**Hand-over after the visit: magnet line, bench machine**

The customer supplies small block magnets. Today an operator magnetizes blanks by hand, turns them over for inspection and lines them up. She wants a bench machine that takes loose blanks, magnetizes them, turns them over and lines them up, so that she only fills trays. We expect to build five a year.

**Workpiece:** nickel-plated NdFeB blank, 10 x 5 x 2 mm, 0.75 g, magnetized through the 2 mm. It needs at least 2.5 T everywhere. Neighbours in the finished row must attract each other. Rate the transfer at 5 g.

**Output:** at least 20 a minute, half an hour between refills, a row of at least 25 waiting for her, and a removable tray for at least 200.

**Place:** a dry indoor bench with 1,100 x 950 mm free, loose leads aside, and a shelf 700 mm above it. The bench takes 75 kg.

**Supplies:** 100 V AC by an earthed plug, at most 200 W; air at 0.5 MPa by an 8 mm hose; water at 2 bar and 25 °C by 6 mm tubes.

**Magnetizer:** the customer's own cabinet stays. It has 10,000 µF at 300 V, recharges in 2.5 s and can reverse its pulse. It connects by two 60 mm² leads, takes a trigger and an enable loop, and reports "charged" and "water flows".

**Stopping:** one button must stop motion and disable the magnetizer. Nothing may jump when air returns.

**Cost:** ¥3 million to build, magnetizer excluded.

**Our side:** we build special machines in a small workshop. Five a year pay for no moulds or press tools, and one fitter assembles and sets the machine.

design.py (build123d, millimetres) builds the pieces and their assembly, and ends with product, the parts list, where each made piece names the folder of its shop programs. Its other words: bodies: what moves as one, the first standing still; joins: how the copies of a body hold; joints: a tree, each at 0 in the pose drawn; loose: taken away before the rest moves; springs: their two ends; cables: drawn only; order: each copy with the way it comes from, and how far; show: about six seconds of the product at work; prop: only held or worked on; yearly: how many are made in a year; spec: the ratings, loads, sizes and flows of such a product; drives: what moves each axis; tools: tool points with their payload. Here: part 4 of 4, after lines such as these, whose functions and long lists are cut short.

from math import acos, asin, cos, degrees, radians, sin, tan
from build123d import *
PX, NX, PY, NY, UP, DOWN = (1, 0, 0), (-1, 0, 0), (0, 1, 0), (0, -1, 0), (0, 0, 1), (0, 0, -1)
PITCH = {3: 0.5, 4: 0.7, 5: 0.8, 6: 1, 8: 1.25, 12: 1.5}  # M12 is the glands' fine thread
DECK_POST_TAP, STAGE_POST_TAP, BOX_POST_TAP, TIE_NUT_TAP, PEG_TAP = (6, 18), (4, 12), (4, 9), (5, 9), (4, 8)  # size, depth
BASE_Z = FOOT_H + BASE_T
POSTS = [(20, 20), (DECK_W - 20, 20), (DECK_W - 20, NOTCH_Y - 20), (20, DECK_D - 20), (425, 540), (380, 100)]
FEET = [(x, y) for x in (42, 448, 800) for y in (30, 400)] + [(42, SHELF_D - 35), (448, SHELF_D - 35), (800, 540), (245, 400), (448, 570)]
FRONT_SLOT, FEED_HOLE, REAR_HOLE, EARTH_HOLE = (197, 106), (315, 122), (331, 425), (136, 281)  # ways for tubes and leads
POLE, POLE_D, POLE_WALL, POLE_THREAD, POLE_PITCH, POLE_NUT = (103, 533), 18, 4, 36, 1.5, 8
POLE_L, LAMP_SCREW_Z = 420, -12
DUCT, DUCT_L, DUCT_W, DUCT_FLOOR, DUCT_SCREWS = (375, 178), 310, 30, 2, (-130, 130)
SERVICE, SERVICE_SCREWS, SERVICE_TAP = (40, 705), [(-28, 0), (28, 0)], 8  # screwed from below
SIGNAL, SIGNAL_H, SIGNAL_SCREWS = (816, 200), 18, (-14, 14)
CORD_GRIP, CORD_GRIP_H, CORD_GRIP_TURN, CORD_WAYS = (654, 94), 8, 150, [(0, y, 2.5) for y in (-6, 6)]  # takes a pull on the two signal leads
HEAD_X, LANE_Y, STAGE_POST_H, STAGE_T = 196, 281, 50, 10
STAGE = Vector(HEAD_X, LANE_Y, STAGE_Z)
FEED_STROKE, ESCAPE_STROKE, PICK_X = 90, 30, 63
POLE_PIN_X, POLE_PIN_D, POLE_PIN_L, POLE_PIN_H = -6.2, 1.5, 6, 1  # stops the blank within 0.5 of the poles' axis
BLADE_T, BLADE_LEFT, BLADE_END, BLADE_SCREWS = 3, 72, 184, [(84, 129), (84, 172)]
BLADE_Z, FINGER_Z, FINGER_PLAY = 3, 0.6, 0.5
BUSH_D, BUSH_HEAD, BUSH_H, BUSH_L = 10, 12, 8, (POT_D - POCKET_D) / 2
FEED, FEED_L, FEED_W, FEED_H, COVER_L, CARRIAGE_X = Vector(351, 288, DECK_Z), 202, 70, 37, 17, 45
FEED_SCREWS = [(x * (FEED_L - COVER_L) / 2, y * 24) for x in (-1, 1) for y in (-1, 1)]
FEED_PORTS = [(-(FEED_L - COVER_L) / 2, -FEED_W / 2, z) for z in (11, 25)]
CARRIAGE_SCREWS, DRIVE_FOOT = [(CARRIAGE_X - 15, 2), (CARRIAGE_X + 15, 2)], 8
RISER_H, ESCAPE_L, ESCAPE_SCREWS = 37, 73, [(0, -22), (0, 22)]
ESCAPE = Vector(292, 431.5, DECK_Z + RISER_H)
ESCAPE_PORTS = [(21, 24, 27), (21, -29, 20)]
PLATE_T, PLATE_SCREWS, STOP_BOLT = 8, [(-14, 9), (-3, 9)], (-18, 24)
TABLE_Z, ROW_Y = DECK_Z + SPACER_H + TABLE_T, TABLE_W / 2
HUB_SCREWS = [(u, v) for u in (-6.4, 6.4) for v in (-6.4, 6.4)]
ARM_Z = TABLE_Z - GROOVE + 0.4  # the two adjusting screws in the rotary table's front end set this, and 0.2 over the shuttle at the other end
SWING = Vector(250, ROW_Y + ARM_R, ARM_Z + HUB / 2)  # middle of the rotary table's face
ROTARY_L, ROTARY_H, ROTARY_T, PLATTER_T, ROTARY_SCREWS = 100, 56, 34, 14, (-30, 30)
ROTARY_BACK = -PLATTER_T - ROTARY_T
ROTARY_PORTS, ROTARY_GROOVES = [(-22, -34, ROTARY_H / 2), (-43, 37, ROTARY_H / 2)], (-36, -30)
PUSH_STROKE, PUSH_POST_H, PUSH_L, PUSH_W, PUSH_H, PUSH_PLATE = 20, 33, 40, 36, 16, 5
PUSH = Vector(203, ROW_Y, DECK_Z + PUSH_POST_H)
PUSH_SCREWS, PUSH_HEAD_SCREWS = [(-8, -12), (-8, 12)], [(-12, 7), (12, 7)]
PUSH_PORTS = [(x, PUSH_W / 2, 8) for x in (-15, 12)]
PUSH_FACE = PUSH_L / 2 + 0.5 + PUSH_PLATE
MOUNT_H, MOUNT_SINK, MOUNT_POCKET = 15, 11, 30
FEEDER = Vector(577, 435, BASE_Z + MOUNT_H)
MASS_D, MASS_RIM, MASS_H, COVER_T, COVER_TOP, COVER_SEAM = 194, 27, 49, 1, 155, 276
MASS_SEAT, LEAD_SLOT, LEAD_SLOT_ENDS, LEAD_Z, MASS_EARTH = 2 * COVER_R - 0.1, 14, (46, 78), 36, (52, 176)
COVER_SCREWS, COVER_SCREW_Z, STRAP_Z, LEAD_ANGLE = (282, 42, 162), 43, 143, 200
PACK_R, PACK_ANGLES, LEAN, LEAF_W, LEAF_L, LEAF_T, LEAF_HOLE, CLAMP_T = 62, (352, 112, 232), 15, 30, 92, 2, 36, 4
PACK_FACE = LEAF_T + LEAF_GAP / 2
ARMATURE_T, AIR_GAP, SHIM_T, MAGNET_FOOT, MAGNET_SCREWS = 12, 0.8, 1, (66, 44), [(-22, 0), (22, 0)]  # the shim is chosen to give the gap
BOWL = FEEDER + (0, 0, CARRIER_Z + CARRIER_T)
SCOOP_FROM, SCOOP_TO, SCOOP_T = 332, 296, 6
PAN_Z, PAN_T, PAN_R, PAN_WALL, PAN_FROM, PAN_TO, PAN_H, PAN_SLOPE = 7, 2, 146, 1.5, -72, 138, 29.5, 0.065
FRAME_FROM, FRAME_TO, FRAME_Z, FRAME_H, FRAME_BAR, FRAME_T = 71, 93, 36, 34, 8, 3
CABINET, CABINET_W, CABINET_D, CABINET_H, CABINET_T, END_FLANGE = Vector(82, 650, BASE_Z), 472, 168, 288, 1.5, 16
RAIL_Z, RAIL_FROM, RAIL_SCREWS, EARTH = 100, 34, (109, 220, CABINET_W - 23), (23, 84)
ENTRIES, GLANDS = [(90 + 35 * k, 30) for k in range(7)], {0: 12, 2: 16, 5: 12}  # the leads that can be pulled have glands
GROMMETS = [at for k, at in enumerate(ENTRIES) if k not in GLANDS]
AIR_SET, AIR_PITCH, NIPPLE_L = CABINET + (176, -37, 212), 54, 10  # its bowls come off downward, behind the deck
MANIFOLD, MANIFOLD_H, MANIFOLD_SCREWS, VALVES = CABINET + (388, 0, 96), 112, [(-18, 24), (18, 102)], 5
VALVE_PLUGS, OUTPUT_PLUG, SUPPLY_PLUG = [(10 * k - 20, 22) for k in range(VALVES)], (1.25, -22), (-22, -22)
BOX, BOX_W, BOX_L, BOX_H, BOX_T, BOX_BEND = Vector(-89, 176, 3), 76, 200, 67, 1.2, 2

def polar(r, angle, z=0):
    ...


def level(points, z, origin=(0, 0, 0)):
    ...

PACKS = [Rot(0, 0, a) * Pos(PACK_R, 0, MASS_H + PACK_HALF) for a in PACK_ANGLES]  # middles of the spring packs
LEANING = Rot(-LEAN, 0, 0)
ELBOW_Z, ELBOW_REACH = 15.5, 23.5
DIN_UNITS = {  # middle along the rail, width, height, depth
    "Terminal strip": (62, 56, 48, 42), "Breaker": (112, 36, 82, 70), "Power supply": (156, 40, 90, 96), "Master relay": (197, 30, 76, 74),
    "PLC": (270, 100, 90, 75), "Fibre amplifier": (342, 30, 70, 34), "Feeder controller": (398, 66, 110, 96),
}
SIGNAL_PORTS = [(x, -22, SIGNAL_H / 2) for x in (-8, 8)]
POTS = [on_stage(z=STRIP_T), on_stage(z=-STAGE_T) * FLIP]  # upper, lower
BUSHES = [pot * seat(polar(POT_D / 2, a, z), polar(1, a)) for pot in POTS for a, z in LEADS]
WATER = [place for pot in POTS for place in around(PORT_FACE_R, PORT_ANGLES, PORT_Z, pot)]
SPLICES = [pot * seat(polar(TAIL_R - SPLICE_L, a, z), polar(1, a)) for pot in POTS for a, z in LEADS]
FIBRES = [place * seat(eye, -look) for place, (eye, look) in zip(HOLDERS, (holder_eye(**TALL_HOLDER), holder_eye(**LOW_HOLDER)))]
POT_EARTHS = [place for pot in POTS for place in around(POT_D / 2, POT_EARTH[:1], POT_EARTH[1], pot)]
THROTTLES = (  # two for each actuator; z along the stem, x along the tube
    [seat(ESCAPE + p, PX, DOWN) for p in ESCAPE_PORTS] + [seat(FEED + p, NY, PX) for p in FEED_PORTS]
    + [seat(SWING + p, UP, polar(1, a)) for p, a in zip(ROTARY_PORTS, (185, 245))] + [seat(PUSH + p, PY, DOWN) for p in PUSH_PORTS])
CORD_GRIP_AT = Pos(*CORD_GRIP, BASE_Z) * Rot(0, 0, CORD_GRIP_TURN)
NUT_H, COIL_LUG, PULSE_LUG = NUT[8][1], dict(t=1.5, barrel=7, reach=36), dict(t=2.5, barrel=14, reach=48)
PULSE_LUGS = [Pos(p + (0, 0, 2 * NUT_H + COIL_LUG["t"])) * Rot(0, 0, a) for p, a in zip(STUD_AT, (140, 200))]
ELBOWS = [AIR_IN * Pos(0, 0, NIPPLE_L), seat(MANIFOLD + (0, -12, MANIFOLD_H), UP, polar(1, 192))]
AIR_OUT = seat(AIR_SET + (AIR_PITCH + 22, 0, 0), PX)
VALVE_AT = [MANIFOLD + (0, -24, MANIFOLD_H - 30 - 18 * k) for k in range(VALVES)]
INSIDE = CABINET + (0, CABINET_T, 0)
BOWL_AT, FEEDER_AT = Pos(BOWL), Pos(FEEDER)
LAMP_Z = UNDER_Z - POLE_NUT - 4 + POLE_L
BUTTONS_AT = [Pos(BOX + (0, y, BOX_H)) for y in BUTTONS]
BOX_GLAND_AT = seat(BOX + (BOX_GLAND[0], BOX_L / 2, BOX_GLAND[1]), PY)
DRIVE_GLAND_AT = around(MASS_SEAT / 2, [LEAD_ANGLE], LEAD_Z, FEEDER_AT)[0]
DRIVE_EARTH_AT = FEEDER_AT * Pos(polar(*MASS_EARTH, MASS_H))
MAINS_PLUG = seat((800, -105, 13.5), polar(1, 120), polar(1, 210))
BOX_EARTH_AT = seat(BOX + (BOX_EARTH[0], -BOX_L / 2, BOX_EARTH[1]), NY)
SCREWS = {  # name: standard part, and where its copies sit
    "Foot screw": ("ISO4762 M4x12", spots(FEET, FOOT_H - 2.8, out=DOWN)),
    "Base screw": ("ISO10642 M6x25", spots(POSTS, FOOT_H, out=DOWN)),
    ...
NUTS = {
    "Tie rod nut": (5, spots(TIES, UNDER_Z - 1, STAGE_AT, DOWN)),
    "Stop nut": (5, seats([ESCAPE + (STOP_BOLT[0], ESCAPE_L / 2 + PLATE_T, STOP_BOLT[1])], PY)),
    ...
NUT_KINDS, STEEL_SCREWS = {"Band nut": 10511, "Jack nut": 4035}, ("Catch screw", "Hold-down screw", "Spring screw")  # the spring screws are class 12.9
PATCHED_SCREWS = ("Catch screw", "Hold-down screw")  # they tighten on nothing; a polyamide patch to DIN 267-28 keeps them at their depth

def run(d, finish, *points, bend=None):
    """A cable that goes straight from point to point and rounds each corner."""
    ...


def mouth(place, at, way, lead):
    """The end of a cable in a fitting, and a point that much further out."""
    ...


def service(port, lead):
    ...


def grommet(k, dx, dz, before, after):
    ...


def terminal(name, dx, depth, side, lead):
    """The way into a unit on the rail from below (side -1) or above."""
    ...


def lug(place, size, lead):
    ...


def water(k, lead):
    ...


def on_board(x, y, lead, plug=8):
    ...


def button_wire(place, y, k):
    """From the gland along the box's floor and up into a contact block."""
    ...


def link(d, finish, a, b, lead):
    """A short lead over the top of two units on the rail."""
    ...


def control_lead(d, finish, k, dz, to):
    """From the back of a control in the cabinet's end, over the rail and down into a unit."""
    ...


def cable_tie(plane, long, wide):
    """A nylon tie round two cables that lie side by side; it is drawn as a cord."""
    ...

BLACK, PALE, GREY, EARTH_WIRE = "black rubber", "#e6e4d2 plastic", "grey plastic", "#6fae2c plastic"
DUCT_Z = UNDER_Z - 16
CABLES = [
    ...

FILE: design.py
    run(3.5, EARTH_WIRE, *mouth(POT_EARTHS[0], (0, 0, 2.5), UP, 8), *mouth(POT_EARTHS[1], (0, 0, 2.5), UP, 8)[::-1]),
    run(3.5, EARTH_WIRE, (POT_EARTHS[1] * Pos(0, 0, 2.5)).position, (*EARTH_HOLE, 150), (*EARTH_HOLE, 90), (SERVICE[0], 520, 84), *service("earth", 56), bend=40),
    run(16, BLACK, *lug(PULSE_LUGS[0], PULSE_LUG, 16), (-75, 338, 233), (-82, 386, 174), (-81, 444, 148), (10, 500, 70), (58, 550, 50), *service("pulse 2", 50),
        bend=60),
    run(16, BLACK, *lug(PULSE_LUGS[1], PULSE_LUG, 16), (-89, 306, 139), (-118, 382, 169), (-92, 444, 164), (-30, 506, 110), (9, 580, 50), *service("pulse 1", 44),
        bend=60),
    cable_tie(Plane(origin=(-83, 442, 155), x_dir=(-9, 12, 10), z_dir=(6, 12, -9)), 36, 18),  # the pulse cables repel each other
    cable_tie(Plane(origin=(302, 229, 145), x_dir=(0, -1, 2), z_dir=(-1, 4, 2)), 11, 7),
    cable_tie(Plane(origin=(200, 107, 187), x_dir=PX, z_dir=UP), 9, 6),
    run(6, "#3aa0dc plastic", *water(0, 62), (56, 428, 208), (36, 512, 183), (19, 592, 141), *service("water in", 32), bend=110),
    run(6, BLACK, *water(1, 26), (122, 207, 191), *water(2, 26)[::-1], bend=30),
    run(6, "#d8321e plastic", *water(3, 34), (72, 420, 196), (66, 520, 172), (68, 596, 140), *service("water out", 32), bend=110),
    run(8, BLACK, *mouth(ELBOWS[0], (ELBOW_REACH, 0, ELBOW_Z), PX, 68), (47, AIR_SET.Y, 324), (-37, AIR_SET.Y, 259), (-68, AIR_SET.Y, 164), (-24, AIR_SET.Y, 88), *service("air", 40),
        bend=150),
    run(8, BLACK, *mouth(AIR_OUT, (0, 0, 16), UP, 14), *mouth(ELBOWS[1], (ELBOW_REACH, 0, ELBOW_Z), PX, 16)[::-1], bend=120),
    run(6, BLACK, *[FEEDER + polar(r, LEAD_ANGLE, z) for r, z in ((24, MASS_H + 40), (52, MASS_H + 40), (52, LEAD_Z), (136, LEAD_Z))],
        (424, 345, 24), (376, 360, 24), (376, 460, 24), *grommet(5, 0, 0, 70, 41.5), *terminal("Feeder controller", -15, 40, -1, 22)),
    run(1.8, EARTH_WIRE, FEEDER + polar(52, LEAD_ANGLE - 3, MASS_H + 14), *mouth(DRIVE_EARTH_AT, (0, 0, 2.5), UP, 11.5)[::-1]),
    run(6, BLACK, *mouth(BOX_GLAND_AT, (0, 0, -8), UP, 60), (-20, 360, 28), (120, 420, 26), *grommet(0, 0, 0, 70, 27.5),
        *terminal("Terminal strip", 24, 26, -1, 12)),
    run(5, GREY, (*POLE, LAMP_Z + 10), (*POLE, 60), *grommet(1, 2.3, 0, 40, 47.5), *terminal("PLC", -35, 46, -1, 22)),
    run(8, BLACK, *mouth(MAINS_PLUG, (0, 0, 46), UP, 18), (746, -18, 24), (725, 2, 24.5), (672, 45, 26), (668, 116, 46), (644, 154, 84), (590, DUCT[1] - 7, DUCT_Z),
        (190, DUCT[1] - 7, DUCT_Z), (150, 300, 40), *grommet(2, 0, 0, 70, 34), CABINET + (132, 40, 26),
        *terminal("Terminal strip", -10, 18, -1, 62), bend=60),
    *[run(5, BLACK, *mouth(Pos(*SIGNAL, BASE_Z), SIGNAL_PORTS[k], NY, 10), (792, 150 - 8 * k, 26), (778, 104 - 9 * k, 32 - 3 * k), (725, 73 - 9 * k, 32 - 5 * k),
          *[(CORD_GRIP_AT * Pos(CORD_WAYS[k]) * Pos(x, 0, 0)).position for x in (-30, 24)], (612 - 7 * k, 150, 70), (590, DUCT[1] + 1 + 6 * k, DUCT_Z),
          (185, DUCT[1] + 1 + 6 * k, DUCT_Z), (165 + 7 * k, 300, 36), *grommet(3, 5.4 * k - 2.7, 0, 70, 40), *terminal("PLC", 14 + 9 * k, 46, -1, 28 - 9 * k),
          bend=70) for k in (0, 1)],
    run(4, GREY, *terminal("PLC", 35, 30, -1, 34)[::-1], CABINET + (235, 80, 20), *grommet(1, -2.3, 2.1, 34, 40)[::-1], (120, 610, 60), *service("trigger", 52)),  # fire, polarity
    run(4, "yellow plastic", *terminal("Master relay", -8, 30, -1, 34)[::-1], *grommet(1, -2.3, -2.1, 26, 31.5)[::-1], (120, 622, 60), *service("enable", 42)),  # two cores
    *[run(2.4, "#8c1414 plastic", at + (-58, -9, 0), at + (-70 - 3 * k, -9, 0), (ENTRIES[6][0] + CABINET.X - 6 + 3 * k, at.Y - 9, 100),
          *grommet(6, *tuple(polar(3, 72 * k))[:2], 22, 104), *on_board(*VALVE_PLUGS[k], 44))
      for k, at in enumerate(VALVE_AT)],
    run(5, GREY, *terminal("PLC", 5, 52, -1, 22)[::-1], CABINET + (277, 85, 33), *on_board(*OUTPUT_PLUG, 30)),
    run(3, "red plastic", *terminal("Master relay", 0, 50, -1, 20)[::-1], CABINET + (235, 90, 40), *on_board(*SUPPLY_PLUG, 20, plug=12)),
    run(2.5, EARTH_WIRE, *terminal("Terminal strip", -22, 18, -1, 46)[::-1], INSIDE + (EARTH[0], 6.5, EARTH[1])),
    *[button_wire(place, y, k) for k, (place, y) in enumerate((place, y) for place in BUTTONS_AT for y in (-14, 14))],
    run(1.8, EARTH_WIRE, *mouth(BOX_GLAND_AT, (2, 0, -8), DOWN, 14), BOX + (26, 40, 9), *mouth(BOX_EARTH_AT, (0, 0, -8), DOWN, 14)[::-1]),
    control_lead(4, BLACK, 0, -5, ("Terminal strip", 2, 16)),
    control_lead(4, BLACK, 0, 5, ("Breaker", -8, 30)),
    control_lead(4.5, GREY, 1, 0, ("Feeder controller", 10, 60)),  # three cores each
    control_lead(4.5, GREY, 2, 0, ("Feeder controller", 22, 70)),
    link(4, BLACK, ("Breaker", 8, 30), ("Power supply", -6, 30), 18),
    link(4, BLACK, ("Breaker", 8, 44), ("Master relay", -8, 44), 36),
    link(4, BLACK, ("Master relay", 8, 44), ("Feeder controller", -20, 44), 20),
    link(3, "red plastic", ("Power supply", 10, 20), ("Master relay", -8, 20), 16),
    link(3, "red plastic", ("Power supply", 10, 54), ("PLC", -40, 54), 26),
    link(4, GREY, ("PLC", 30, 14), ("Fibre amplifier", 0, 14), 18),
    link(4, GREY, ("PLC", 40, 30), ("Feeder controller", 0, 30), 18),
    link(5, GREY, ("Terminal strip", 18, 12), ("PLC", -25, 12), 44),
    link(4, GREY, ("Terminal strip", 6, 22), ("Master relay", 8, 28), 52),
]


# The product


def made(name, material, finish, **more):
    return {name: {"folder": name.lower().replace(" ", "_"), "material": material, "finish": finish, **more}}


def unit(bought, parts):
    """The parts of one thing as it is sold; parts gives each its material, finish, grams and threads."""
    return {name: {"bought": bought, "material": material, "finish": finish, "grams": grams, **({"threads": threads} if threads else {})}
            for name, (material, finish, grams, *threads) in parts.items()}


def thread(d, at, way, length, male=False, pitch=None):
    return {"male": male, "d": d, "pitch": pitch or PITCH[d], "from": list(at), "to": list(Vector(at) + Vector(way) * length)}


def threads(d, points, way, length):
    return [thread(d, p, way, length) for p in points]


def named(name, *numbers):
    return [f"{name}-{n}" for n in numbers]


def every(name, count=None):
    return named(name, *range(1, (count or len({**SCREWS, **NUTS}[name][1])) + 1))


def put(names, way=UP, travel=60, **more):
    return {"put": [names] if isinstance(names, str) else names, "from": [round(v, 4) for v in way], "travel": travel, **more}


def axis_of(place):
    return tuple(place.z_axis.direction)


def fit(name, *numbers, travel=None):
    """Steps that bring screws or nuts in along their own axes."""
    size, places = {**SCREWS, **NUTS}[name]
    ways = {}
    for n in numbers or range(1, len(places) + 1):
        ways.setdefault(tuple(round(v, 4) for v in axis_of(places[n - 1])), []).append(f"{name}-{n}")
    return [put(names, way, travel or (int(size.split("x")[1]) + 2 if name in SCREWS else 14)) for way, names in ways.items()]


def along(name, places, numbers, travel):
    return [put(f"{name}-{n}", axis_of(places[n - 1]), travel) for n in numbers]


def group(name, *steps):
    return {"group": name, "steps": list(steps)}


def actuator(k, switch, *parts):
    """An actuator as it is sold, with its end switches, and its two throttles."""
    return [put([*parts, *every(switch, 2)]), *[put([f"Throttle stem-{n}", f"Throttle body-{n}"], axis_of(THROTTLES[n - 1]), 12) for n in (2 * k + 1, 2 * k + 2)]]


def pot(n, core):
    """The leads are threaded through the pot's wall and crimped to the coil's tails on the bench, then drawn back as the coil goes in."""
    up, pair = axis_of(POTS[n - 1]), (2 * n - 1, 2 * n)
    return group(
        f"pot {n}", group(f"winding {n}", put(f"Bobbin-{n}"), put(f"Coil-{n}", up), put(core, up), *along("Splice", SPLICES, pair, 12)),
        put(f"Coil pot-{n}"), put(f"@winding {n}", up), *along("Lead bush", BUSHES, pair, BUSH_L + 4),
        {"put": [f"Potting-{n}"], "in_place": "poured"}, put(named("Tie sleeve", *pair), up), put(f"Lid ring-{n}", up), put(f"Gasket-{n}", up), put(f"Pot lid-{n}", up),
        put([*named("Lid bush", *range(5 * n - 4, 5 * n + 1)), f"Lid washer-{n}"], up, 8), *fit("Lid screw", *range(6 * n - 5, 6 * n + 1)),
        *along("Water fitting", WATER, pair, 10), put(f"Earth washer-{n + 2}", axis_of(POT_EARTHS[n - 1]), 8), *fit("Pot earth screw", n))


def spring_screw(n):
    """The spacer is slid in between the leaves from the pack's edge."""
    return [put(f"Spring spacer-{n}", tuple(polar(1, PACK_ANGLES[(n - 1) % 3])), LEAF_W + 5),
        put(f"Spring clamp-{n}", axis_of(SCREWS["Spring screw"][1][2 * n - 1]), 12), *fit("Spring screw", 2 * n - 1, 2 * n)]


def leaf(n):
    """A leaf spring from its lower to its upper end."""
    place = FEEDER_AT * PACKS[(n - 1) % 3] * LEANING * Pos(0, (PACK_FACE - LEAF_T / 2) * (1 if n > 3 else -1), 0)
    return {"copy": f"Leaf spring-{n}", "from": ["frame", list((place * Pos(0, 0, -LEAF_L / 2)).position)],
        "to": ["bowl", list((place * Pos(0, 0, LEAF_L / 2)).position)]}


def pack(n):
    """Two leaves on their lower block."""
    return [*[put(f"Leaf spring-{k}", axis_of(SCREWS["Spring screw"][1][2 * n - 1]), 12) for k in (n + 3, n)], *spring_screw(n)]


ALU, STAINLESS, LAMINATE, ACETAL, BRASS, SHEET = "aluminium 6061-T6", "stainless steel 304", "phenolic laminate", "acetal (POM)", "brass C360", "steel DC01"
ORANGE, WHITE, CREAM, POLISHED, SATIN, SILVER = "#c8700a plastic", "#f6f8f6 plastic", "#cfd0ba paint", "polished stainless steel", "stainless steel", "aluminium"
G14 = dict(d=13.16, pitch=1.337)
SENSOR_HEAD = ("brass", "nickel", 1, thread(3, (0, 0, 0), DOWN, 9.5, True))
SWITCH, BEZEL = ("pbt", PALE, 2), ("zinc", "chrome", 25, thread(22, (0, 0, -1), DOWN, 13, True, 1.5))
PANEL_UNIT = ("pa66", "black plastic", 30, BEZEL[3])
WELDED_BOWL = [
    ("Bowl boss-1", "Bowl bottom-1"), ("Bowl cone-1", "Bowl bottom-1"), ("Bowl wall-1", "Bowl bottom-1"), ("Spiral-1", "Bowl wall-1"), ("Pan-1", "Bowl wall-1"),
    ("Pan wall-1", "Pan-1"),
    ("Pan end-1", "Pan-1"), ("Ledge-1", "Bowl wall-1"), ("Band-1", "Ledge-1"), ("Outer rail-1", "Ledge-1"), ("Inner rail-1", "Ledge-1"),
    ("Tooling frame-1", "Pan wall-1"),
    ("Scoop-1", "Pan-1"), ("Deflector-1", "Ledge-1"), ("Chute keel-1", "Ledge-1"),
    ("Chute floor-1", "Ledge-1"), ("Chute front rail-1", "Chute floor-1"), ("Chute rear rail-1", "Chute floor-1")]  # TIG; the rails are welded against a gauge strip
TWIST = 0.25  # 0.8 mm from end to end at the spiral

product = {
    "name": "Magnet feeding, magnetizing and aligning machine",
    "yearly": 5,
    "pieces": {
        **made("Base plate", "aluminium 5052-H32", "#77756a paint"), **made("Deck post", STAINLESS, POLISHED), **made("Deck", LAMINATE, ORANGE),
        **made("Pole", STAINLESS, POLISHED, threads=[thread(POLE_D, (0, 0, 0), UP, POLE_THREAD, True, POLE_PITCH)]),
        **made("Stage post", STAINLESS, POLISHED), **made("Stage", LAMINATE, ORANGE), **made("Front strip", "brass C260", "brass"),
        **made("Rear strip", STAINLESS, SATIN),
        **made("Track", ALU, SILVER), **made("Stop block", ACETAL, WHITE), **made("Tall holder", ACETAL, WHITE), **made("Low holder", ACETAL, WHITE),
        **made("Drive block", ALU, SILVER), **made("Shuttle", STAINLESS, SATIN), **made("Riser", ALU, "black anodised aluminium"),
        **made("Stop plate", ALU, SILVER, threads=[thread(5, (STOP_BOLT[0], 0, STOP_BOLT[1]), PY, PLATE_T)]), **made("Blade", STAINLESS, SATIN),
        **made("Coil pot", BRASS, "brass"), **made("Pot lid", BRASS, "brass"), **made("Gasket", "rubber EPDM", BLACK), **made("Lid ring", "PC", "black plastic"),
        **made("Upper core", "mild steel S235", "nickel"),
        **made("Lower core", "mild steel S235", "nickel"), **made("Bobbin", LAMINATE, ORANGE), **made("Coil", "copper", "copper"), **made("Lead bush", ACETAL, WHITE),
        **made("Pot spacer", STAINLESS, SATIN),
        **made("Tie nut", STAINLESS, SATIN, threads=[thread(5, (0, 0, 0), UP, TIE_NUT_TAP[1])]), **made("Terminal block", LAMINATE, ORANGE), **made("Terminal cover", "PC", "black plastic"),
        **made("Swing bracket", ALU, SILVER), **made("Hub", ALU, SILVER), **made("Arm", STAINLESS, SATIN), **made("Arm plug", "stainless steel 430", SATIN),
        **made("Arm rest", STAINLESS, SATIN),
        **made("Pusher post", STAINLESS, POLISHED), **made("Pusher", ACETAL, WHITE),
        **made("Table spacer", STAINLESS, POLISHED), **made("Table", ACETAL, WHITE), **made("Tray peg", STAINLESS, SATIN), **made("Tray stand", STAINLESS, POLISHED),
        **made("Tray", ACETAL, WHITE),
        **made("Counter mass", "cast iron", "black paint"), **made("Spring block", "mild steel S235", "blackened steel"),
        **made("Leaf spring", "spring steel", "blackened steel"),
        **made("Spring clamp", "mild steel S235", "blackened steel"), **made("Carrier", ALU, SILVER),
        **made("Mount shoe", STAINLESS, SATIN), **made("Magnet shim", STAINLESS, SATIN),
        **{name: entry for piece in ("Drive cover", "Cover strap", "Bowl bottom", "Bowl boss", "Bowl cone", "Bowl wall", "Spiral", "Pan", "Pan wall", "Pan end",
            "Scoop", "Ledge", "Deflector", "Outer rail", "Chute keel",
            "Inner rail", "Band", "Keeper", "Keeper clamp", "Wiper", "Chute floor", "Chute front rail", "Chute rear rail", "Chute cover")
           for name, entry in made(piece, STAINLESS, POLISHED).items()},
        **made("Tooling frame", STAINLESS, POLISHED, threads=[thread(4, polar(PAN_R + PAN_WALL, FRAME_FROM + 2, FRAME_H - 5), polar(1, FRAME_FROM + 2), FRAME_T)]),
        **made("Cabinet", SHEET, CREAM), **made("Cabinet end", SHEET, CREAM), **made("Cabinet door", SHEET, CREAM), **made("Valve board", "FR4", "green plastic"),
        **made("Control end", SHEET, CREAM), **made("Box base", SHEET, CREAM), **made("Box lid", SHEET, CREAM), **made("Box post", ALU, SILVER),
        **made("Spring spacer", STAINLESS, SATIN),
        **{name: {"bought": size + " with thread lock patch" * (name in PATCHED_SCREWS),
                  "finish": "brass" if name == "Terminal stud" else "blackened steel" if name in STEEL_SCREWS else SATIN}
            for name, (size, _) in SCREWS.items()},
        **{name: {"bought": f"ISO{NUT_KINDS.get(name, 4032)} M{size}", "finish": "brass" if name == "Stud nut" else SATIN}
            for name, (size, _) in NUTS.items()},
        **{name: {"bought": "ISO2338 4x10"} for name in ("Hub dowel", "Bowl dowel", "Station dowel")},
        "Pole pin": {"bought": f"ISO2338 {POLE_PIN_D}x{POLE_PIN_L}", "finish": SATIN},  # A2, not magnetic
        "Lid washer": {"bought": "ISO7089 M4", "finish": SATIN}, "Jack washer": {"bought": "ISO7089 M8", "finish": SATIN},
        **unit("insulating shoulder washer M4, 8.5 x 0.8 with a 5.3 x 3.5 shank, glass-filled PPS", {"Lid bush": ("PPS-GF40", "#b9a070 plastic", 0.1)}),
        **unit("insulating sleeve, epoxy glass tube 6.9 x 5.3, cut to 38", {"Tie sleeve": ("epoxy", PALE, 1)}),
        **unit("parallel crimp splice, 14 mm2 strands beside a 2 mm wire, as crimped", {"Splice": ("copper", "tin", 3)}),
        **unit("grooved pin ISO 8745 4 x 10, grooved over half its length", {"Stage pin": ("stainless steel", SATIN, 1)}),
        "Tie washer": {"bought": "ISO7089 M5"}, "Bracket washer": {"bought": "ISO7089 M6"}, "Stud washer": {"bought": "ISO7089 M8", "finish": "brass"},
        "Clinch nut": {"bought": "CLINCH M5"}, "Door clinch nut": {"bought": "CLINCH M3"}, "Standoff": {"bought": "STANDOFF M3x10"},
        "Box foot": {"bought": "FOOT 10x3"},
        "Gland": {"bought": "GLAND M12", "finish": "black plastic"}, "Mains gland": {"bought": "GLAND M16", "finish": "black plastic"},
        **unit("rubber foot 20 x 10, screw hole M4, 9 kg", {"Foot": ("rubber", BLACK, 3.4)}),
        **unit("rubber buffer mount 25 x 15 M6, stud and tapped hole",
            {"Rubber mount": ("rubber", BLACK, 26, thread(6, (0, 0, 0), DOWN, 9, True), thread(6, (0, 0, MOUNT_H), DOWN, 8))}),
        **unit("push-in rubber grommet 16 x 11, 1.5 mm panel", {"Grommet": ("rubber", BLACK, 1.1)}),
        **unit("thin nut M18 x 1.5", {"Pole nut": ("stainless steel", POLISHED, 15, thread(POLE_D, (0, 0, 0), UP, POLE_NUT, pitch=POLE_PITCH))}),
        **unit("gland lock nut M12 x 1.5", {"Gland nut": ("pa66", GREY, 1, thread(12, (0, 0, 0), UP, 4, pitch=1.5))}),
        **unit("gland lock nut M16 x 1.5", {"Mains gland nut": ("pa66", GREY, 1, thread(16, (0, 0, 0), UP, 4, pitch=1.5))}),
        **unit("earthed mains plug JIS C 8303, 125 V 15 A, on a 3 m cord", {"Mains plug": ("pvc", "black plastic", 20), "Mains pins": ("brass", "brass", 7)}),
        **unit("toothed lock washer DIN 6797 A 4.3", {"Earth washer": ("steel", "zinc steel", 0.1)}),
        **unit("spacer sleeve 8 x 5.3 x 5", {"Band spacer": ("stainless steel", SATIN, 1.1)}),
        **unit("hole plug for a 20 mm hole", {"Hole plug": ("pa66", "#cfd0ba plastic", 0.8)}),
        **unit("filled epoxy potting compound, 1.2 W/m K, 155 C", {"Potting": ("epoxy", "#6b4a1c plastic", 60)}),
        **unit("guided rodless air cylinder 16 x 90, rubber stops, two 24 V end switches, 100 N at 5 bar", {
            "Feed switch": SWITCH,
            "Feed barrel": ("aluminium", SILVER, 520),
            "Feed covers": ("aluminium", "black paint", 210, *threads(5, level(FEED_SCREWS, 0), UP, 7.5), *threads(5, FEED_PORTS, PY, 6)),
            "Feed carriage": ("aluminium", SILVER, 140, *threads(4, level(CARRIAGE_SCREWS, FEED_H), DOWN, 7.5))}),
        **unit("air cylinder with slide table 10 x 30, ball guide, two 24 V end switches, 39 N at 5 bar", {
            "Escapement switch": SWITCH,
            "Escapement body": ("aluminium", SILVER, 190, *threads(4, level(ESCAPE_SCREWS, 0), UP, 9.5), *threads(5, ESCAPE_PORTS, NX, 6),
                                *threads(3, [(x, ESCAPE_L / 2, z) for x, z in PLATE_SCREWS], NY, 7.5)),
            "Escapement table": ("aluminium", "dark grey paint", 70, *threads(3, level(BLADE_SCREWS, BLADE_Z, STAGE - ESCAPE), DOWN, 5.7))}),
        **unit("rotary air cylinder with table, size 10, two pistons, 180 degrees, two adjusting screws, air cushions for 0.039 J, two 24 V end switches, 0.9 N m at 5 bar", {
            "Rotary switch": SWITCH,
            "Rotary body": ("aluminium", SILVER, 460, *threads(5, [(ROTARY_BACK, y, 0) for y in ROTARY_SCREWS], PX, 14), *threads(5, ROTARY_PORTS, DOWN, 6)),
            "Rotary platter": ("aluminium", "chrome", 70, *threads(4, [(0, *s) for s in HUB_SCREWS], NX, 8.5))}),
        **unit("twin-rod air cylinder 6 x 20, two 24 V end switches, 28 N at 5 bar", {
            "Pusher switch": SWITCH,
            "Pusher body": ("aluminium", SILVER, 52, *threads(5, PUSH_PORTS, NY, 5)),
            "Pusher plate": ("aluminium", SILVER, 14, *threads(3, [(PUSH_FACE, *s) for s in PUSH_HEAD_SCREWS], NX, PUSH_PLATE))}),
        **unit("elbow speed controller M5, 4 mm tube, meter-out",
            {"Throttle stem": ("brass", "nickel", 5, thread(5, (0, 0, 0), DOWN, 4, True)), "Throttle body": ("pbt", "black plastic", 2)}),
        **unit("push-in fitting M5 with gasket, 6 mm tube, straight, for water", {"Water fitting": ("brass", "nickel", 5, thread(5, (0, 0, 0), DOWN, 4, True))}),
        **unit("reflective fibre-optic head M3 with lens, 1.5 mm spot at 50 mm", {"Fibre head": SENSOR_HEAD}),
        **unit("magnetic proximity switch M3, 24 V, either pole, 3 mT, with three-core lead", {"Row switch": SENSOR_HEAD}),
        **unit("air filter, regulator and lubricator set G1/4, 5 um, with gauge and brackets", {
            "Air set body": ("aluminium", "#c9c8b8 paint", 520, *[thread(at=(s * (AIR_PITCH + 22), 0, 0), way=(-s, 0, 0), length=9, **G14) for s in (-1, 1)]),
            "Air bowl": ("pc", "#22261f plastic", 35), "Air bowl guard": ("steel", "#8f9482 paint", 40), "Regulator knob": ("pom", "black plastic", 45),
            "Gauge": ("pc", WHITE, 15)}),
        **unit("extension nipple G1/4, male and female", {
            "Inlet nipple": ("brass", "nickel", 18, thread(at=(0, 0, 0), way=DOWN, length=7, male=True, **G14),
                thread(at=(0, 0, NIPPLE_L), way=DOWN, length=8, **G14))}),
        **unit("one-touch air elbow G1/4 for 8 mm tube, 10 bar", {
            "Elbow stud": ("brass", "nickel", 15.6, thread(at=(0, 0, 0), way=DOWN, length=7, male=True, **G14)), "Elbow body": ("pbt", "black plastic", 6)}),
        **unit("one-touch air connector G1/4 for 8 mm tube, 10 bar", {
            "Outlet stud": ("brass", "nickel", 15.6, thread(at=(0, 0, 0), way=DOWN, length=7, male=True, **G14)), "Outlet collar": ("pom", "black plastic", 1.5)}),
        **unit("solenoid valve manifold, four 5/2 valves and a 3/2 soft-start dump valve, 24 V DC 1.5 W, with silencers", {
            "Manifold": ("aluminium", SILVER, 380, thread(at=(0, -12, MANIFOLD_H), way=DOWN, length=9, **G14),
                *threads(4, [(x, 0, z) for x, z in MANIFOLD_SCREWS], NY, 8)),
            "Valve": ("pbt", PALE, 55)}),
        **unit("feeder electromagnet with armature, 100 V AC 1 A, 350 N across 0.8 mm", {
            "Electromagnet": ("steel", "dark grey paint", 1500, *threads(6, level(MAGNET_SCREWS, 0), UP, 12)),
            "Armature": ("steel", "dark grey paint", 215, *threads(6, level(MAGNET_SCREWS, 0), DOWN, 10.5))}),
        **unit("insulated ring lug M8, 14 mm2", {"Coil lug": ("copper", "tin", 9), "Coil lug sleeve": ("pvc", "#f0485a plastic", 2)}),
        **unit("insulated ring lug M8, 60 mm2", {"Pulse lug": ("copper", "tin", 40), "Red sleeve": ("pvc", "#b8202c plastic", 9),
            "Black sleeve": ("pvc", "black plastic", 9)}),
        **unit("signal tower lamp 40 mm, 24 V 2 W, two tiers, for an 18 mm pole", {
            "Lamp body": ("abs", PALE, 70, thread(4, (0, 15, LAMP_SCREW_Z), NY, 6)), "Green lens": ("pc", "green plastic", 25),
            "Red lens": ("pc", "red plastic", 25)}),
        **unit("push-button head 22 mm, flush, red", {"Stop bezel": BEZEL, "Stop button": ("pc", "#d8280f plastic", 2.5)}),
        **unit("push-button head 22 mm, flush, green", {"Start bezel": BEZEL, "Start button": ("pc", "#12a878 plastic", 2.5)}),
        **unit("selector head 22 mm, two positions", {"Selector bezel": BEZEL, "Selector": ("pa66", "black plastic", 5)}),
        **unit("rotary mains switch 22 mm, 2 poles, 250 V 10 A", {"Main switch": PANEL_UNIT}),
        **unit("panel potentiometer 22 mm, 10 k, with knob", {"Feeder dial": PANEL_UNIT}),
        **unit("panel nut M22 x 1.5", {"Bezel nut": ("pa66", GREY, 3, thread(22, (0, 0, 0), UP, 5, pitch=1.5))}),
        **unit("clip-on contact block for 22 mm heads, 1 NO + 1 NC, 24 V 3 A", {"Contact block": ("pa66", GREY, 19)}),
        **unit("slotted wiring duct 30 x 30 with cover", {"Duct": ("pvc", GREY, 45), "Duct cover": ("pvc", GREY, 20)}),
        **unit("sensor junction box, 8 x M8, 24 V", {"Junction box": ("pbt", "black plastic", 110)}),
        **unit("modular service connector: 2 contacts 1,000 V 200 A, earth, 2 water, 1 air, 2 signal plugs, two M5 inserts",
            {"Service connector": ("pa66", GREY, 420, *threads(5, level(SERVICE_SCREWS, 0), UP, SERVICE_TAP))}),
        **unit("cord grip for two 5 mm leads, screw hole M4", {"Cord grip": ("pa66", "black plastic", 2)}),
        **unit("feed-through box, 2 x M12, 24 V", {"Signal box": ("pbt", "black plastic", 45)}),
        **unit("top-hat rail EN 60715, 35 x 7.5", {"Mounting rail": ("steel", "zinc steel", 150)}),
        **unit("rail terminal strip, 12 ways, 250 V 10 A", {"Terminal strip": ("pa66", GREY, 90)}),
        **unit("circuit breaker, 2 poles, 250 V 5 A", {"Breaker": ("pa66", WHITE, 200)}),
        **unit("rail power supply 100 V AC to 24 V DC 60 W", {"Power supply": ("pc", GREY, 300)}),
        **unit("force-guided relay 24 V DC, 4 NO, 250 V 6 A", {"Master relay": ("pa66", "yellow plastic", 120)}),
        **unit("PLC 24 V DC 5 W, 16 inputs, 12 transistor outputs 0.5 A", {"PLC": ("abs", "dark grey plastic", 380)}),
        **unit("fibre-optic amplifier, 2 channels, 24 V", {"Fibre amplifier": ("pc", "black plastic", 60)}),
        **unit("vibratory feeder controller 100 V AC 3 A, 60 to 120 Hz", {"Feeder controller": ("aluminium", "dark grey paint", 600)}),
        **{name: {"bought": "nickel-plated block magnets 10 x 5 x 2", "material": "NdFeB", "finish": "nickel", "grams": 0.75 * count, "prop": True}
           for name, count in (("Blank", 1), ("Magnet", 1), ("Queue", 11), ("Front batch", 54), ("Rear batch", 54))},
    },
    "bodies": {
        "frame": [],
        "bowl": ["Carrier-1", "Armature-1", *every("Bowl dowel", 2), "Bowl bolt-1", "Bowl bottom-1", *[a for a, _ in WELDED_BOWL], "Keeper-1", "Wiper-1",
            "Chute cover-1",
                 *named("Spring block", 4, 5, 6), *named("Spring clamp", 4, 5, 6), *named("Spring screw", *range(7, 13)), *named("Block screw", *range(7, 13)),
                 *named("Spring spacer", 4, 5, 6), *every("Band spacer", 2), *every("Keeper clamp", 2),
                 *[c for name in ("Armature screw", "Band screw", "Band nut", "Keeper screw", "Wiper screw", "Wiper grip", "Tooling screw", "Tooling nut",
                     "Chute screw") for c in every(name)]],
        "blade": ["Escapement table-1", "Blade-1", *every("Blade screw")],
        "shuttle": ["Feed carriage-1", "Drive block-1", "Shuttle-1", *every("Carriage screw"), *every("Shuttle screw")],
        "arm": ["Rotary platter-1", "Hub dowel-1", "Hub-1", "Arm-1", "Arm plug-1", *every("Hub screw"), *every("Arm screw")],
        "pusher": ["Pusher plate-1", "Pusher-1", *every("Pusher screw")],
        "blank": ["Blank-1"],
        "magnet": ["Magnet-1"],
    },

    "joins": [
        *[[a, b, "weld"] for a, b in WELDED_BOWL], ["Chute front rail-1", "Outer rail-1", "weld"], ["Cover strap-1", "Drive cover-1", "weld"],
        ["Chute rear rail-1", "Inner rail-1", "weld"], ["Chute keel-1", "Chute floor-1", "weld"], ["Chute keel-1", "Bowl wall-1", "weld"],
        ["Cabinet end-1", "Cabinet-1", "weld"], ["Control end-1", "Cabinet-1", "weld"],
        *[[c, "Stage-1", "press"] for c in every("Stage pin", 3)], ["Arm plug-1", "Arm-1", "press"], *[[c, "Carrier-1", "press"] for c in every("Bowl dowel", 2)],
        *[[c, "Swing bracket-1" if k < 2 else "Riser-1", "press"] for k, c in enumerate(every("Station dowel", 6))],
        ["Pole pin-1", "Lower core-1", "glue"], *[[f"Splice-{n}", f"Coil-{(n + 1) // 2}", "crimp"] for n in range(1, 5)],
        *[[f"Lead bush-{n}", f"Coil pot-{(n + 1) // 2}", "press"] for n in range(1, 5)],
        *[[f"Potting-{n}", f"{name}-{n}", "glue"] for n in (1, 2) for name in ("Coil pot", "Coil", "Bobbin")], ["Potting-1", "Upper core-1", "glue"],
        ["Potting-2", "Lower core-1", "glue"],
        *[[c, "Control end-1" if k < 3 else "Cabinet end-1", "press"] for k, c in enumerate(every("Door clinch nut", 6))],
        *[[c, "Cabinet-1", "press"] for c in every("Clinch nut", 4) + every("Standoff", 4)], *[[c, "Cabinet-1", "snap"] for c in every("Grommet", len(GROMMETS))],
        *[[f"{name}-1", "Mounting rail-1", "snap"] for name in DIN_UNITS],
        *[[f"Contact block-{n}", f"{name} bezel-1", "snap"] for n, name in enumerate(("Stop", "Start", "Selector"), 1)],
        *[[f"Elbow body-{n}", f"Elbow stud-{n}", "press"] for n in (1, 2)],  # as sold, the body swivels stiffly on its O-ring
        ["Hole plug-1", "Box lid-1", "snap"], *[[c, "Box base-1", "glue"] for c in every("Box foot", 4)],
        *[["Tray-1", c, "rests"] for c in ("Tray peg-1", "Tray peg-2", "Tray stand-1")], ["Front batch-1", "Tray-1", "rests"], ["Rear batch-1", "Tray-1", "rests"],
        ["Queue-1", "Stage-1", "rests"],
    ],
    "joints": [
        {"name": "vibrate", "type": "hinge", "on": "frame", "moves": "bowl", "at": list(BOWL), "axis": UP, "range": [-TWIST, TWIST]},
        {"name": "escape", "type": "slide", "on": "frame", "moves": "blade", "at": list(ESCAPE + (-7, 0, 19)), "axis": NY, "range": [0, ESCAPE_STROKE]},
        {"name": "feed", "type": "slide", "on": "frame", "moves": "shuttle", "at": list(FEED + (CARRIAGE_X, 0, 26)), "axis": NX, "range": [0, FEED_STROKE]},
        {"name": "swing", "type": "hinge", "on": "frame", "moves": "arm", "at": list(SWING), "axis": NX, "range": [0, 180]},
        {"name": "push", "type": "slide", "on": "frame", "moves": "pusher", "at": list(PUSH + (0, 0, 7)), "axis": PX, "range": [0, PUSH_STROKE]},
        {"name": "lift out", "type": "slide", "on": "shuttle", "moves": "blank", "at": list(STAGE + (FEED_STROKE, 0, 1)), "axis": UP, "range": [0, 60],
            "loose": True},
        {"name": "unload", "type": "slide", "on": "arm", "moves": "magnet", "at": [HEAD_X + PICK_X, ROW_Y, ARM_Z + 1], "axis": PX, "range": [0, 15.5],
            "loose": True},
    ],
    "springs": [leaf(n) for n in range(1, 7)],
    "drives": [  # the cylinders are rated at the 5 bar that is set; their peak is at the 7 bar that they bear
        {"joint": "vibrate", "by": ["Electromagnet-1", "Armature-1"], "rated": 4, "peak": 5.8,
            "speed": 157},  # 350 N x tan 15 degrees x 62 mm; 0.25 degrees at 100 Hz
        {"joint": "escape", "by": ["Escapement body-1", "Escapement table-1"], "rated": 39, "peak": 55, "speed": 150},
        {"joint": "feed", "by": ["Feed barrel-1", "Feed carriage-1"], "rated": 100, "peak": 140, "speed": 300},
        {"joint": "swing", "by": ["Rotary body-1", "Rotary platter-1"], "rated": 0.9, "peak": 1.25, "speed": 450},
        {"joint": "push", "by": ["Pusher body-1", "Pusher plate-1"], "rated": 28, "peak": 39, "speed": 150},
    ],
    "tools": [{"on": "Arm-1", "at": [HEAD_X + PICK_X, ROW_Y, ARM_Z], "payload_kg": 0.005}],
    "cables": CABLES,
    "order": [
        group("lower core", put("Lower core-1"), put("Pole pin-1", travel=8)), pot(1, "Upper core-1"), pot(2, "@lower core"),
        group("feed", *actuator(1, "Feed switch", "Feed barrel-1", "Feed covers-1", "Feed carriage-1"), put("Drive block-1"), *fit("Carriage screw")),
        group("stage", put("Stage-1"), put(every("Stage pin", 3)), *fit("Catch screw"), put("Stop block-1"), *fit("Stop block screw"),
            put(["Tall holder-1", "Low holder-1"]), *fit("Holder screw"),
              *along("Fibre head", FIBRES, (1, 2), 14)),
        group("escapement", *actuator(0, "Escapement switch", "Escapement body-1", "Escapement table-1"), put("Stop plate-1", PY), *fit("Stop plate screw"),
            *fit("Stop nut"), *fit("Stop screw")),
        group("swing", *actuator(2, "Rotary switch", "Rotary body-1", "Rotary platter-1"), put("Hub dowel-1", PX), put("Hub-1", PX), *fit("Hub screw"),
            group("arm", put("Arm-1"), put("Arm plug-1", travel=8)), put("@arm", DOWN), *fit("Arm screw"),
              group("bracket", put("Swing bracket-1"), put(named("Station dowel", 1, 2), DOWN, 8)), put("@bracket", NX), *fit("Rotary screw")),
        group("pusher", *actuator(3, "Pusher switch", "Pusher body-1", "Pusher plate-1"), put("Pusher-1", PX), *fit("Pusher screw")),
        group("terminals", put("Terminal block-1"), put(named("Stud washer", 1, 2), DOWN), *fit("Terminal stud"), put(named("Stud washer", 3, 4)),
            *fit("Stud nut", 1, 2, travel=32), *[put([f"Coil lug-{n}", f"Coil lug sleeve-{n}"]) for n in (1, 2)],
              *fit("Stud nut", 3, 4, travel=24), put(["Pulse lug-1", "Red sleeve-1"]), put(["Pulse lug-2", "Black sleeve-1"]), *fit("Stud nut", 5, 6)),
        group("deck", put("Deck-1"), put("@feed"), *fit("Feed screw"), put(every("Stage post", 4)), *fit("Stage post screw"), put(every("Pot spacer", 2)),
            put("@pot 2", travel=90),
              put("@stage"), *fit("Stage screw"), put(every("Tie rod"), travel=90), put(every("Tie washer", 2), DOWN, 12), *fit("Tie rod nut"),
              put("Queue-1"), put("Track-1"), *fit("Track screw"), put("Shuttle-1"), *fit("Shuttle screw"),
              put(["Front strip-1", "Rear strip-1"]), *fit("Strip screw"),
              put("@pot 1"), put(every("Tie nut", 2), travel=12),
              group("riser", put("Riser-1"), put(named("Station dowel", 3, 4), DOWN, 8), put(named("Station dowel", 5, 6), travel=8)),
              put("Blank-1"), put("@riser"), put("@escapement"), *fit("Riser screw"), put("Blade-1"), *fit("Blade screw"), put("Arm rest-1"), *fit("Rest screw"),
              put("@swing", travel=130), put(every("Bracket washer", 2), DOWN), *fit("Bracket screw"),
              put(every("Pusher post", 2)), put("@pusher"), *fit("Pusher post screw"), *fit("Pusher post nut"),
              put(every("Tray peg", 2)), *fit("Peg screw"), put("@terminals"), *fit("Terminal screw"),
              group("pole", put("Pole-1"), put("Pole nut-1", DOWN, 36), put(["Lamp body-1", "Green lens-1", "Red lens-1"], travel=30), *fit("Lamp screw")),
              put("@pole"), put("Pole nut-2", DOWN, 16),
              put("Duct-1", DOWN), *fit("Duct screw"), put("Duct cover-1", DOWN), put("Junction box-1", DOWN), *fit("Junction screw")),
        group("cabinet", put("Cabinet-1"), put(every("Clinch nut", 4), travel=10), put(every("Standoff", 4), DOWN, 14),
              *[group(f"end {n}", put(end), put(named("Door clinch nut", 3 * n - 2, 3 * n - 1, 3 * n), NY, 10)) for n, end in ((1, "Control end-1"), (2, "Cabinet end-1"))],
              put("@end 1", NX), put("@end 2", PX),
              put(["Main switch-1", *every("Feeder dial", 2)], NX), put(named("Bezel nut", 4, 5, 6), PX),
              put(every("Grommet", len(GROMMETS)), NY, 10), put(["Gland-2", "Gland-3", "Mains gland-1"], NY, 12), put(["Gland nut-2", "Gland nut-3", "Mains gland nut-1"], PY, 10),
              put(["Air set body-1", *every("Air bowl", 2), *every("Air bowl guard", 2), "Regulator knob-1", "Gauge-1"], NY), *fit("Air set screw"),
              put("Inlet nipple-1", NX, 12),
              put(["Manifold-1", *every("Valve", VALVES)], NY), *fit("Manifold screw"),
              *fit("Wall screw"), put("Earth washer-1", PY, 10), *fit("Earth nut", 1), put("Mounting rail-1", PY, 190), *fit("Wall nut"),
              *[put([f"Elbow stud-{n}", f"Elbow body-{n}"], axis_of(ELBOWS[n - 1]), 12) for n in (1, 2)],
              put(["Outlet stud-1", "Outlet collar-1"], PX, 12), put([f"{name}-1" for name in DIN_UNITS], PY, 190), put("Valve board-1", PY, 80),
              *fit("Board screw"), put("Cabinet door-1", PY), *fit("Door screw")),
        group("drive", put("Counter mass-1"), put("Magnet shim-1"), put("Electromagnet-1"), *fit("Electromagnet screw"),
            put("Gland-4", axis_of(DRIVE_GLAND_AT), 12), put("Earth washer-5", travel=8), *fit("Drive earth screw"), put(named("Spring block", 1, 2, 3)),
            *fit("Block screw", *range(1, 7)), *pack(1), *pack(2), *pack(3),
              group("carrier", put("Carrier-1"), put("Armature-1", DOWN), *fit("Armature screw"), put(every("Bowl dowel", 2)), put(named("Spring block", 4, 5, 6), DOWN),
                  *fit("Block screw", *range(7, 13))),
              put("@carrier"), *spring_screw(4), *spring_screw(5), *spring_screw(6)),
        group("bowl", put("Bowl bottom-1"), put("Bowl boss-1"), put("Bowl cone-1"), put("Bowl wall-1"), put("Spiral-1"), put("Pan-1"),
            put("Scoop-1", tuple(polar(1, SCOOP_TO))), put("Pan wall-1"), put("Pan end-1"), put("Ledge-1"), put("Deflector-1"), put("Chute keel-1", NY), put("Band-1"),
              put("Inner rail-1"), put("Outer rail-1"), put("Tooling frame-1"), put("Chute floor-1"), put("Chute front rail-1"), put("Chute rear rail-1"),
              put("Chute cover-1"), *fit("Chute screw"),
              put(every("Band spacer", 2)), *fit("Band screw"), *fit("Band nut"), put("Keeper-1"), put(every("Keeper clamp", 2)), *fit("Keeper screw"),
              group("wiper", put("Wiper-1"), *fit("Wiper grip"), *fit("Tooling nut", 1, travel=18)), put("@wiper"), *fit("Wiper screw"), *fit("Tooling nut", 2),
              *fit("Tooling screw")),
        group("cover", put("Drive cover-1"), put("Cover strap-1"), *fit("Seam screw")),
        group("box", put("Box base-1"), put(every("Box post", 2)), *fit("Box base screw"), put(every("Box foot", 4), DOWN),
              group("box lid", put("Box lid-1"), *[step for n,
                  head in enumerate((["Stop bezel-1", "Stop button-1"], ["Start bezel-1", "Start button-1"], ["Selector bezel-1", "Selector-1"]), 1) for step in (
                  put(head), put(f"Bezel nut-{n}", DOWN, 24), put(f"Contact block-{n}", DOWN))],
                    put("Gland-1", PY), put("Gland nut-1", NY, 8), put("Hole plug-1", NY), *fit("Box earth screw"), put("Earth washer-2", PY, 8),
                    *fit("Earth nut", 2, travel=8)),
              put("@box lid", travel=80), *fit("Box lid screw")),
        put("Base plate-1"), put(every("Foot", len(FEET)), DOWN), *fit("Foot screw"), put(every("Deck post", len(POSTS)), travel=20), *fit("Base screw"),
        put("@cabinet"), *fit("Cabinet screw"),
        put("Service connector-1"), *fit("Connector screw"), put("Signal box-1"), *fit("Signal box screw"), put("Cord grip-1"), *fit("Cord grip screw"),
        put("Tray stand-1"), *fit("Stand screw"),
        *fit("Jack stud"), *fit("Jack nut", 1, 2, 3, travel=20), put(every("Mount shoe", 3)), put(every("Jack washer", 3)), *fit("Jack nut", 4, 5, 6),
        put(every("Rubber mount", 3)), put("@drive"), *fit("Mount screw"), put("@cover", travel=150),
        *fit("Cover screw"), put("@deck", travel=300), *fit("Deck screw"),
        put(every("Table spacer", 8)), group("table", put("Table-1"), put("Row switch-1", DOWN, 14), *fit("Hold-down screw")), put("@table"), *fit("Table screw"),
        *fit("Table nut"),
        put("@bowl"), *fit("Bowl bolt"), put("Tray-1"), put(["Front batch-1", "Rear batch-1", "Magnet-1"]), put("Terminal cover-1"), *fit("Terminal cover screw"), put("@box"), put(["Mains plug-1", "Mains pins-1"]),
    ],
    # Each move waits for the end switch of the one before: blade, shuttle, arm and pusher would meet otherwise. The pulse comes with the shuttle in.
    "show": [
        *[{"move": {"vibrate": a}, "seconds": 0.1} for a in (TWIST, -TWIST, TWIST, -TWIST, 0)],
        {"move": {"escape": ESCAPE_STROKE}, "seconds": 0.5}, {"move": {"escape": 0}, "seconds": 0.4},
        {"move": {"feed": FEED_STROKE}, "seconds": 0.8}, {"move": {"feed": 0}, "seconds": 0.8},
        {"move": {"swing": 180}, "seconds": 1}, {"move": {"swing": 0}, "seconds": 1},
        {"move": {"push": 4.5}, "seconds": 0.15}, {"move": {"push": PUSH_STROKE, "unload": 15.5}, "seconds": 0.45}, {"move": {"push": 0}, "seconds": 0.4},
    ],
    "spec": {
        "grams": 63000, "volts": 100, "watts": 200,
        "flows": [{"of": "water", "bar": 2, "in": list(water(k, -8)[1]), "out": list(water(k + 1, -8)[1]), "bore": 2} for k in (0, 2)]
        + [{"of": "air", "bar": 5, "in": list(mouth(ELBOWS[0], (ELBOW_REACH, 0, ELBOW_Z), NX, 8)[1]), "out": list((AIR_OUT * Pos(0, 0, 13)).position), "bore": 4}],
    },
}
